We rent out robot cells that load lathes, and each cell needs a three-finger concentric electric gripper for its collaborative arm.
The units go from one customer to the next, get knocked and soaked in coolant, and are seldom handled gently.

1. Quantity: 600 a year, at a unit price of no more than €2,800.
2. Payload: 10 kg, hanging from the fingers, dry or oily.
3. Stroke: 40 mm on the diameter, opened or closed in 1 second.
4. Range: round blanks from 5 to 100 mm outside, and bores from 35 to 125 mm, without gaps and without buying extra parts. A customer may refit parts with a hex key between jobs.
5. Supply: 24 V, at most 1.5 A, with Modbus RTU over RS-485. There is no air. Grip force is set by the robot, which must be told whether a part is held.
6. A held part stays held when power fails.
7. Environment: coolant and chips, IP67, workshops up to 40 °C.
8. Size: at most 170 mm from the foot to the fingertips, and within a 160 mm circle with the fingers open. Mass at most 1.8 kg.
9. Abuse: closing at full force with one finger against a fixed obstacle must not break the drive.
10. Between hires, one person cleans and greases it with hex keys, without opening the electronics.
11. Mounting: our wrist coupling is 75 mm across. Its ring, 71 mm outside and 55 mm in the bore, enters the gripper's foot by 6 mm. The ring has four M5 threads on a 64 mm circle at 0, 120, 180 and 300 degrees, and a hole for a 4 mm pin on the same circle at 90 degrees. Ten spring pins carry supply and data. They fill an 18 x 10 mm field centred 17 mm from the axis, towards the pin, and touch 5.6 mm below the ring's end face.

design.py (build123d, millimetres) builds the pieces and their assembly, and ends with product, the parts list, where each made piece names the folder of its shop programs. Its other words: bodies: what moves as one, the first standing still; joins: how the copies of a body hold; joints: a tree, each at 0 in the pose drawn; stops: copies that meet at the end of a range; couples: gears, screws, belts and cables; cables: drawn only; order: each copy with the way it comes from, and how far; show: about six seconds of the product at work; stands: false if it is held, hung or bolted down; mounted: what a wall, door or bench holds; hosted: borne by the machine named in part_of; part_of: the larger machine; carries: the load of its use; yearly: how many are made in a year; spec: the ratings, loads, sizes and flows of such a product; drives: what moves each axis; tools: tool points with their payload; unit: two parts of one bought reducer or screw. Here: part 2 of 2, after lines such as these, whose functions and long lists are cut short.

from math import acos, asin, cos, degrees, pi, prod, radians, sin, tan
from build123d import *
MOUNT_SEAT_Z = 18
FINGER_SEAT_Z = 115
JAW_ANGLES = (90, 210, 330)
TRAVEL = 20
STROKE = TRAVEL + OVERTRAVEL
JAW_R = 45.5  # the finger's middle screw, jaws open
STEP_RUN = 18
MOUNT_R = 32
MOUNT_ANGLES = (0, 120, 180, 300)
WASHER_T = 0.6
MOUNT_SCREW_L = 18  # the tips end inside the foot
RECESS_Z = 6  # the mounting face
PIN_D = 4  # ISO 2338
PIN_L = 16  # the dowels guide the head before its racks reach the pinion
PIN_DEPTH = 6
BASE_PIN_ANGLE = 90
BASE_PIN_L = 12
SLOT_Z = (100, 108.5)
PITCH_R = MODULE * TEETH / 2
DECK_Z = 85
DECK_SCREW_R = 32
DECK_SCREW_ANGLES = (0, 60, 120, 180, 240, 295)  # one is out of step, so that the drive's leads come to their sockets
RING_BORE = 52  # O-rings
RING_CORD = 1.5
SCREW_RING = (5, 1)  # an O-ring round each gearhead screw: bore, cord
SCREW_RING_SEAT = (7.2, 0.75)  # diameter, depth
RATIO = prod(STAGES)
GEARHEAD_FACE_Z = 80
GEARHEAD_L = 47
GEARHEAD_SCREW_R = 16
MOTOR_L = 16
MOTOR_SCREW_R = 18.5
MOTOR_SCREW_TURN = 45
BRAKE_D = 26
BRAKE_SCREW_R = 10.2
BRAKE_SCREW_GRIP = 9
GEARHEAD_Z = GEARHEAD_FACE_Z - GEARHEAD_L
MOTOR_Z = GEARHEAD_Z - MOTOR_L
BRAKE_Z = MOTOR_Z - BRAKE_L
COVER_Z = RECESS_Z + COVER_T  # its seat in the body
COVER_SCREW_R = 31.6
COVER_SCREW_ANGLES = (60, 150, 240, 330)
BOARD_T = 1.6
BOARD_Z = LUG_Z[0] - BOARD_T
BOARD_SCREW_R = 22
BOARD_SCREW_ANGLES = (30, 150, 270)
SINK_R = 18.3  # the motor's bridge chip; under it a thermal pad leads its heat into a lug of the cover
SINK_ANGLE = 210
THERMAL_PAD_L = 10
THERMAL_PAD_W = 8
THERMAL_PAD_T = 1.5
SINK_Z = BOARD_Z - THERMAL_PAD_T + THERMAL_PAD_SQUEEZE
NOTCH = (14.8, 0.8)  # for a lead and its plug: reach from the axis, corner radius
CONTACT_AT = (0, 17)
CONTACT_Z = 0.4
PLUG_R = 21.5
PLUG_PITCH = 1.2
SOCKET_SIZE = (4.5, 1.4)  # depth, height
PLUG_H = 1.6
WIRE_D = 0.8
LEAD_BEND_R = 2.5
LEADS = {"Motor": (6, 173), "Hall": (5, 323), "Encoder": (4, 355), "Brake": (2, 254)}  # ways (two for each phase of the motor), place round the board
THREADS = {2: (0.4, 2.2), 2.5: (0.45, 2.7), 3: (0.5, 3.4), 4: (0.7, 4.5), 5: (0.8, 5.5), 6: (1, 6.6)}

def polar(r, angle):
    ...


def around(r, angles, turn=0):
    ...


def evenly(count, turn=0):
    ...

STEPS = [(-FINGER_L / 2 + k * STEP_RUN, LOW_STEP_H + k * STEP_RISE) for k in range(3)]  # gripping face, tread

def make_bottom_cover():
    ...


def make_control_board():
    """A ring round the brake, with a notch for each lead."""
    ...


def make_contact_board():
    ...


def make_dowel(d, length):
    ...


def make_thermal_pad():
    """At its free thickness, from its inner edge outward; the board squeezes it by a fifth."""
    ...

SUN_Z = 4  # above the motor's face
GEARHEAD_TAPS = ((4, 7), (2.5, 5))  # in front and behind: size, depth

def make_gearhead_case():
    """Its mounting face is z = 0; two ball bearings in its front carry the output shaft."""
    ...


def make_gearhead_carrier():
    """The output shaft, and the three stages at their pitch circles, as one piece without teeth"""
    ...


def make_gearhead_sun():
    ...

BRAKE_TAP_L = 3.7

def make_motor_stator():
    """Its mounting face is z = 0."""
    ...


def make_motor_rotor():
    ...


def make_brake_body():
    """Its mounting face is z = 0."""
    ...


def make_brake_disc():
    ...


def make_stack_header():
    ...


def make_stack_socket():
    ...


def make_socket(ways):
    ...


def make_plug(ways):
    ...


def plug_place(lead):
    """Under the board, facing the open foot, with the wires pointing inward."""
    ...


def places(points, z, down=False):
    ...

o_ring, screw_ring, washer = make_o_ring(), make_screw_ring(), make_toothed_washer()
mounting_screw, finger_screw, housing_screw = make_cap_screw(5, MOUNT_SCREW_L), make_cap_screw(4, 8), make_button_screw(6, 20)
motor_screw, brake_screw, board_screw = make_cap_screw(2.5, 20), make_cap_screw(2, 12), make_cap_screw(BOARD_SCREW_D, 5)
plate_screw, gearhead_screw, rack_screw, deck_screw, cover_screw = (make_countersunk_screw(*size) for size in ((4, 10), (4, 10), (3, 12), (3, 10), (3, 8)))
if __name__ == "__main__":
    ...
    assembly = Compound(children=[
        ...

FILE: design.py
        *[place * deck_screw for place in places(around(DECK_SCREW_R, DECK_SCREW_ANGLES), DECK_Z)],  # Deck screw
        Pos(0, 0, GEARHEAD_FACE_Z) * make_gearhead_case(),  # Gearhead case-1
        Pos(0, 0, GEARHEAD_FACE_Z) * make_gearhead_carrier(),  # Gearhead carrier-1
        Pos(0, 0, GEARHEAD_Z + SUN_Z) * make_gearhead_sun(),  # Gearhead sun-1
        *[place * gearhead_screw for place in places(around(GEARHEAD_SCREW_R, evenly(4)), DECK_Z)],  # Gearhead screw
        *[place * screw_ring for place in places(around(GEARHEAD_SCREW_R, evenly(4)), GEARHEAD_FACE_Z + SCREW_RING_SEAT[1] / 2)],  # Small O-ring
        Pos(0, 0, GEARHEAD_Z) * make_motor_stator(),  # Motor stator-1
        Pos(0, 0, GEARHEAD_Z) * make_motor_rotor(),  # Motor rotor-1
        *[place * motor_screw for place in places(around(MOTOR_SCREW_R, evenly(4, MOTOR_SCREW_TURN)), MOTOR_Z, down=True)],  # Motor screw
        Pos(0, 0, MOTOR_Z) * make_brake_body(),  # Brake body-1
        Pos(0, 0, MOTOR_Z) * make_brake_disc(),  # Brake disc-1
        *[place * brake_screw for place in places(around(BRAKE_SCREW_R, evenly(3)), MOTOR_Z - BRAKE_SCREW_GRIP, down=True)],  # Brake screw
        Pos(0, 0, BOARD_Z) * make_control_board(),  # Control board-1
        *[place * board_screw for place in places(around(BOARD_SCREW_R, BOARD_SCREW_ANGLES), BOARD_Z, down=True)],  # Board screw
        plug_place("Motor") * make_socket(LEADS["Motor"][0]),  # Motor socket-1
        plug_place("Motor") * make_plug(LEADS["Motor"][0]),  # Motor plug-1
        plug_place("Hall") * make_socket(LEADS["Hall"][0]),  # Hall socket-1
        plug_place("Hall") * make_plug(LEADS["Hall"][0]),  # Hall plug-1
        plug_place("Encoder") * make_socket(LEADS["Encoder"][0]),  # Encoder socket-1
        plug_place("Encoder") * make_plug(LEADS["Encoder"][0]),  # Encoder plug-1
        plug_place("Brake") * make_socket(LEADS["Brake"][0]),  # Brake socket-1
        plug_place("Brake") * make_plug(LEADS["Brake"][0]),  # Brake plug-1
        Pos(*CONTACT_AT, BOARD_Z) * make_stack_socket(),  # Stacking socket-1
        Pos(*CONTACT_AT, CONTACT_Z + BOARD_T) * make_stack_header(),  # Stacking header-1
        Pos(*CONTACT_AT, CONTACT_Z) * make_contact_board(),  # Contact board-1
        Location() * make_bottom_cover(),  # Bottom cover-1
        Rot(0, 0, SINK_ANGLE) * Pos(SINK_R - THERMAL_PAD_W / 2, 0, SINK_Z) * make_thermal_pad(),  # Thermal pad-1
        *[place * cover_screw for place in places(around(COVER_SCREW_R, COVER_SCREW_ANGLES), RECESS_Z, down=True)],  # Cover screw
        Pos(*polar(MOUNT_R, BASE_PIN_ANGLE), COVER_Z + PIN_DEPTH - BASE_PIN_L) * make_dowel(PIN_D, BASE_PIN_L),  # Locating pin-1
        *[place * washer for place in places(around(MOUNT_R, MOUNT_ANGLES), MOUNT_SEAT_Z)],  # Toothed washer
        *[place * mounting_screw for place in places(around(MOUNT_R, MOUNT_ANGLES), MOUNT_SEAT_Z + WASHER_T)],  # Mounting screw
    ])


def copies(piece, count, first=1):
    return [f"{piece}-{k}" for k in range(first, first + count)]


def made(folder, material, finish):
    return {"folder": folder, "material": material, "finish": finish}


def stainless(standard):
    return {"bought": standard, "material": "stainless steel 304", "finish": "stainless steel"}


def tapped_holes(d, points, start, end):
    return [{"male": False, "d": d, "pitch": THREADS[d][0], "from": [x, y, start], "to": [x, y, end]} for x, y in points]


def wire(lead, way, colour):
    """A wire leaves its plug inward, sags, and rises through the board's notch into the motor; the brake's run straight across to its coil.
    Hanging free, a lead ends below the brake, so the board goes on over it."""
    ways, angle = LEADS[lead]
    across, start, z = (way - (ways - 1) / 2) * PLUG_PITCH, PLUG_R - SOCKET_SIZE[0] / 2, BOARD_Z - PLUG_H + 0.7
    riser, sag = (BRAKE_D / 2 + NOTCH[0]) / 2, 0.7

    def point(r, height, heading):
        return ["frame", list(Vector(r, across, height).rotate(Axis.Z, angle)), heading]

    inward = [*polar(-1, angle), 0]
    if lead == "Brake":
        path = [point(BRAKE_D / 2, BRAKE_Z + 3, inward)]
    else:
        path = [point(riser + LEAD_BEND_R, z - sag, inward), point(riser, z - sag + LEAD_BEND_R, [0, 0, 1]), point(riser, MOTOR_Z, [0, 0, 1])]
    return {"d": WIRE_D, "finish": colour + " plastic", "through": [point(start, z, inward), *path]}


COLOURS = {"Motor": ("yellow", "yellow", "green", "green", "blue", "blue"), "Hall": ("red", "black", "white", "grey", "brown"), "Encoder": ("red", "black", "white", "grey"), "Brake": ("red", "black")}
GEARHEAD = f"planetary gearhead 42 mm, three stages, {RATIO}:1, 12 Nm lasting and 18 Nm peak, ball bearings, stainless 12 mm shaft with spline DIN 5480 W10 x 0.75"
MOTOR = "flat brushless motor 42 mm, 24 V 30 W, 65 mNm, 50 mNm/A, 4 ohms, with Hall sensors, built-in inductive encoder and rear shaft"
BRAKE = "spring-applied holding brake 26 mm, 24 V 5 W, 0.08 Nm"
ALUMINIUM, HARD_STEEL = "aluminium 6061-T6", "stainless steel 420"
SWEEP = degrees(STROKE / PITCH_R)
UP, DOWN = [0, 0, 1], [0, 0, -1]
OUTWARD = [[*polar(1, a), 0] for a in JAW_ANGLES]
JAWS = range(1, 4)
PAYLOAD = 10
RATED_TORQUE, PEAK_TORQUE = 7, 10.8


def put(names, way, travel=30):
    return {"put": [names] if isinstance(names, str) else names, "from": way, "travel": travel}


product = {
    "name": "Three-finger concentric electric gripper",
    "yearly": 600,
    "pieces": {
        "Body": made("body", ALUMINIUM, "#1c1c1e anodised aluminium"),
        "Guide housing": made("guide_housing", ALUMINIUM, "#1c1c1e anodised aluminium"),
        "Bottom cover": made("bottom_cover", ALUMINIUM, "#1c1c1e anodised aluminium"),
        "Deck": made("deck", ALUMINIUM, "#1c1c1e anodised aluminium"),
        "Finger": made("finger", HARD_STEEL, "stainless steel"),
        "Centre plate": made("centre_plate", "stainless steel 304", "stainless steel"),
        "Slider": made("slider", HARD_STEEL, "stainless steel"),
        "Rack": made("rack", HARD_STEEL, "stainless steel"),
        "Pinion": made("pinion", HARD_STEEL, "stainless steel"),
        "Steady bush": made("steady_bush", "phosphor bronze", "bronze"),
        "Control board": made("control_board", "FR4", "green plastic"),
        "Contact board": made("contact_board", "FR4", "green plastic"),
        "Gearhead case": {"bought": GEARHEAD, "material": "steel", "finish": "steel", "grams": 185,
                          "threads": tapped_holes(GEARHEAD_TAPS[0][0], around(GEARHEAD_SCREW_R, evenly(4)), 0, -GEARHEAD_TAPS[0][1])
                          + tapped_holes(GEARHEAD_TAPS[1][0], around(MOTOR_SCREW_R, evenly(4, MOTOR_SCREW_TURN)), -GEARHEAD_L, GEARHEAD_TAPS[1][1] - GEARHEAD_L)},
        "Gearhead carrier": {"bought": GEARHEAD, "material": HARD_STEEL, "finish": "stainless steel", "grams": 135},
        "Gearhead sun": {"bought": GEARHEAD, "material": "steel", "finish": "steel", "grams": 1},
        "Motor stator": {"bought": MOTOR, "material": "steel", "finish": "blackened steel", "grams": 58,
                         "threads": tapped_holes(2, around(BRAKE_SCREW_R, evenly(3)), -MOTOR_L, BRAKE_TAP_L - MOTOR_L)},
        "Motor rotor": {"bought": MOTOR, "material": "steel", "finish": "steel", "grams": 20},
        "Brake body": {"bought": BRAKE, "material": "steel", "finish": "zinc steel", "grams": 30},
        "Brake disc": {"bought": BRAKE, "material": "steel", "finish": "dark grey plastic", "grams": 2},
        "Shaft seal": {"bought": "radial shaft lip seal 12 x 19 x 3 FKM", "material": "rubber FKM", "finish": "brown rubber", "grams": 1},  # its steel insert is left out
        "O-ring": {"bought": f"ORING {RING_BORE}x{RING_CORD}", "material": "rubber NBR"},
        "Small O-ring": {"bought": f"ORING {SCREW_RING[0]}x{SCREW_RING[1]}", "material": "rubber NBR"},
        "Thermal pad": {"bought": f"thermal pad {THERMAL_PAD_L} x {THERMAL_PAD_W} x {THERMAL_PAD_T}, soft silicone gap filler, 6 W/mK, insulating, self-adhesive on one side",
                        "material": "silicone", "finish": "grey rubber", "grams": 0.4},
        # the connectors' contacts are gilt or tinned brass, drawn as one with their housings
        "Stacking header": {"bought": "raised pin header 2 x 5, 1.27 mm, surface mount, 2 A a pin", "material": "PBT-GF30", "finish": "black plastic", "grams": 0.4},
        "Stacking socket": {"bought": "pin socket 2 x 5, 1.27 mm, surface mount, 2 A a pin", "material": "PBT-GF30", "finish": "black plastic", "grams": 0.2},
        **{f"{lead} {part}": {"bought": f"Molex Pico-EZmate {ways}-way connector, header and keyed plug, 2.5 A", "material": "PA6", "finish": "black plastic", "grams": 0.1}
           for lead, (ways, _) in LEADS.items() for part in ("socket", "plug")},
        "Mounting screw": {**stainless(f"ISO4762 M5x{MOUNT_SCREW_L}"), "hosted": True},
        "Toothed washer": stainless("toothed lock washer DIN 6797 J 5.3"),
        "Housing screw": stainless("ISO7380 M6x20"),
        "Finger screw": stainless("ISO4762 M4x8"),
        "Plate screw": stainless("ISO10642 M4x10"),
        "Rack screw": stainless("ISO10642 M3x12"),
        "Deck screw": stainless("ISO10642 M3x10"),
        "Cover screw": stainless("ISO10642 M3x8"),
        "Gearhead screw": stainless("ISO10642 M4x10"),
        "Motor screw": stainless("ISO4762 M2.5x20"),
        "Brake screw": stainless("ISO4762 M2x12"),
        "Board screw": stainless("ISO4762 M2x5"),
        "Housing dowel": stainless(f"ISO2338 {PIN_D}x{PIN_L}"),
        "Locating pin": stainless("ISO2338 4x12"),
        "Finger dowel": stainless("ISO2338 3x8"),
        "Rack dowel": stainless("ISO2338 3x6"),
    },
    "bodies": {
        "frame": ["Body-1"],
        "rotor": ["Motor rotor-1", "Gearhead sun-1", "Brake disc-1"],
        "spindle": ["Pinion-1", "Gearhead carrier-1"],
        **{f"jaw {k}": [f"Slider-{k}", f"Rack-{k}", f"Finger-{k}", f"Finger dowel-{k}", f"Rack dowel-{k}", *copies("Finger screw", 2, 2 * k - 1), *copies("Rack screw", 2, 2 * k - 1)]
           for k in JAWS},
    },
    # The contact board is potted all round, which seals its window.
    "joins": [
        *[[f"Housing dowel-{k}", "Body-1", "press"] for k in (1, 2)],
        *[[f"Finger dowel-{k}", f"Slider-{k}", "press"] for k in JAWS],
        ["Locating pin-1", "Body-1", "press"],
        ["Steady bush-1", "Guide housing-1", "press"],
        ["Shaft seal-1", "Deck-1", "press"],
        ["Gearhead sun-1", "Motor rotor-1", "glue"],
        ["Contact board-1", "Bottom cover-1", "glue"],
        ["Thermal pad-1", "Bottom cover-1", "glue"],
        ["Stacking header-1", "Contact board-1", "solder"],
        ["Stacking socket-1", "Control board-1", "solder"],
        *[[f"{lead} socket-1", "Control board-1", "solder"] for lead in LEADS],
    ],
    "joints": [
        {"name": "grip", "type": "hinge", "on": "frame", "moves": "spindle", "at": [0, 0, GEARHEAD_FACE_Z], "axis": UP, "range": [0, SWEEP]},
        {"name": "motor", "type": "hinge", "on": "frame", "moves": "rotor", "at": [0, 0, GEARHEAD_Z - MOTOR_L / 2], "axis": UP},
        *[{"name": f"jaw {k}", "type": "slide", "on": "frame", "moves": f"jaw {k}", "at": [*polar(JAW_R - STEP_RUN / 2, JAW_ANGLES[k - 1]), sum(SLOT_Z) / 2],
           "axis": OUTWARD[k - 1], "range": [-STROKE, 0]} for k in JAWS],
    ],
    "stops": [{"joint": f"jaw {k}", "at": end, "between": [f"Rack-{k}", "Guide housing-1"]} for k in JAWS for end in (-STROKE, 0)],
    "couples": [
        {"follows": "motor", "drive": "grip", "ratio": RATIO, "between": ["Gearhead sun-1", "Gearhead carrier-1"], "unit": True},
        *[{"follows": f"jaw {k}", "drive": "grip", "ratio": -radians(PITCH_R), "between": [f"Rack-{k}", "Pinion-1"]} for k in JAWS],
    ],
    # 65 mNm rated and 100 mNm at the 2 A limit, through 150:1 at an efficiency of 0.72; 3,800 rpm, which is 25 mm/s a jaw.
    # The jaws travel at 0.8 A (4.3 Nm), and the current rises only once they stand. The rotor's 0.1 J adds 7 to 12 Nm to that, within the gearhead's 18.
    # Then the brake holds (12 Nm), and the motor is off. Beside people the current is set to 1 A: under 130 N a jaw when all three bear.
    "drives": [{"joint": "grip", "by": ["Motor stator-1", "Motor rotor-1"], "rated": RATED_TORQUE, "peak": PEAK_TORQUE, "speed": 152, "brake": True}],
    # The top step carries 122 N at a friction of 0.2, and 184 N at 0.3; an oiled blank (0.1) may weigh 6 kg, or rests on the treads.
    "tools": [{"on": "Finger-1", "at": [0, 0, FINGER_SEAT_Z + STEPS[1][1]], "payload_kg": PAYLOAD}],
    "carries": [{"on": copies("Finger", 3), "newtons": 10 * PAYLOAD}],
    # Rails: 24 V from the coupling through contact pads 3 and 4 (ground: 1 and 2) and the stacking header. It gives 1.05 A while the jaws travel, 0.9 A at the
    #        full grip (2 A in the winding at a duty of a third) and 1.5 A at most: U2 holds the mean of the shunt's current under 1.25 A.
    #        Pads, pins, tracks and the 2.5 A fuse bear the 2.25 A of the hardware limit alone.
    #        3.3 V, 0.2 A, from the step-down converter U1; isolated 3.3 V for RS-485 (pads 7, 8 and 10) from the transceiver U5.
    # Brake: 24 V 0.2 A, switched by Q1, two wires from J4.
    # Motor: bridge U3 (2.5 A peak; its comparator ends each pulse at 2 A), six wires from J2, two to a phase (1 A a pin).
    #        U3 loses up to 3.6 W at 2 A; vias, the thermal pad and the cover's lug lead that into the cover, the body and the coupling.
    # Hall sensors: inputs of U2, five wires from J3. Encoder, inside the motor: inputs of U2, four wires from J5.
    # Stop: the robot's stop circuit cuts the 24 V, and the brake falls in. U2 sees the rail sink and stores the count on the charge of C1, so a held part
    #       needs no homing. Without power, the three housing screws let the head lift off the pinion, which frees the jaws.
    "cables": [wire(lead, way, colour) for lead in LEADS for way, colour in enumerate(COLOURS[lead])],
    # Each screw but the four with toothed washers gets threadlocker. Teeth, spline, guides, bush and lip seal are greased.
    "order": [
        {"group": "motor", "steps": [{"put": ["Motor stator-1", "Motor rotor-1"]}, put("Gearhead sun-1", UP)]},
        {"group": "drive", "steps": [
            {"put": ["Gearhead case-1", "Gearhead carrier-1"]},
            put("@motor", DOWN), put(copies("Motor screw", 4), DOWN),
            put(["Brake body-1", "Brake disc-1"], DOWN), put(copies("Brake screw", 3), DOWN)]},
        {"group": "deck", "steps": [
            {"put": ["Deck-1"]},
            put("O-ring-1", DOWN), put(copies("Small O-ring", 4), DOWN),
            put("@drive", DOWN), put(copies("Gearhead screw", 4), UP), put("Shaft seal-1", UP)]},
        {"group": "contacts", "steps": [{"put": ["Contact board-1"]}, put("Stacking header-1", UP)]},
        {"group": "controller", "steps": [
            {"put": ["Control board-1"]}, put("Stacking socket-1", DOWN),
            put([f"{lead} socket-1" for lead in LEADS], DOWN)]},
        {"group": "base", "steps": [{"put": ["Bottom cover-1"]}, put("@contacts", DOWN), put("O-ring-2", UP), put("Thermal pad-1", UP)]},
        {"group": "head", "steps": [
            {"put": ["Guide housing-1"]}, put("Steady bush-1", DOWN),
            *[put(f"Slider-{k}", OUTWARD[k - 1], 40) for k in JAWS],
            put(copies("Rack dowel", 3), DOWN), put(copies("Rack", 3), DOWN), put(copies("Rack screw", 6), DOWN),
            put(copies("Finger dowel", 3), UP)]},
        {"put": ["Body-1"]},
        put(copies("Housing dowel", 2), UP), put("Locating pin-1", DOWN),
        put("@deck", UP, 90), put(copies("Deck screw", len(DECK_SCREW_ANGLES)), UP),
        put("@controller", DOWN), put(copies("Board screw", 3), DOWN), put([f"{lead} plug-1" for lead in LEADS], DOWN),
        put("@base", DOWN), put(copies("Cover screw", 4), DOWN), put("O-ring-3", DOWN),
        put("Pinion-1", UP),
        put("@head", UP), put(copies("Housing screw", 3), UP, 40),
        put("Centre plate-1", UP), put(copies("Plate screw", 3), UP),
        put(copies("Finger", 3), UP), put(copies("Finger screw", 6), UP, 50),
        *[{"put": [f"{piece}-{k}"], "path": [[0, 0, lift], [*polar(30, angle), 0]]}
          for piece, lift in (("Toothed washer", 3), ("Mounting screw", MOUNT_SCREW_L + 1)) for k, angle in enumerate(MOUNT_ANGLES, 1)],
    ],
    "show": [
        {"move": {"grip": SWEEP}, "seconds": 1.6}, {"move": {"grip": SWEEP}, "seconds": 0.5},
        {"move": {"grip": 0}, "seconds": 1.4}, {"move": {"grip": SWEEP / 2}, "seconds": 1},
        {"move": {"grip": SWEEP / 2}, "seconds": 0.5}, {"move": {"grip": 0}, "seconds": 1},
    ],
    "stands": False,
    "mounted": ["Body-1", "Bottom cover-1"],
    "part_of": "robot arm with the maker's wrist coupling",
    "spec": {
        "grams": 1690,
        "size": [None, None, FINGER_SEAT_Z + STEPS[2][1]],
        "volts": 24, "watts": 36, "ip": 67,
        "work": [{"drive": "grip", "by": "motor", "out": "jaw 1", "travel": TRAVEL, "newtons": 3 * 130, "rated": 1000 * RATED_TORQUE}],
        "loads": [{"on": "Finger-1", "newtons": 204, "way": [0, 1, 0], "at": [0, JAW_R + STEPS[2][0], FINGER_SEAT_Z + STEPS[2][1] - 2]},
                  {"joint": "grip", "newton_metres": PEAK_TORQUE}],
    },
}
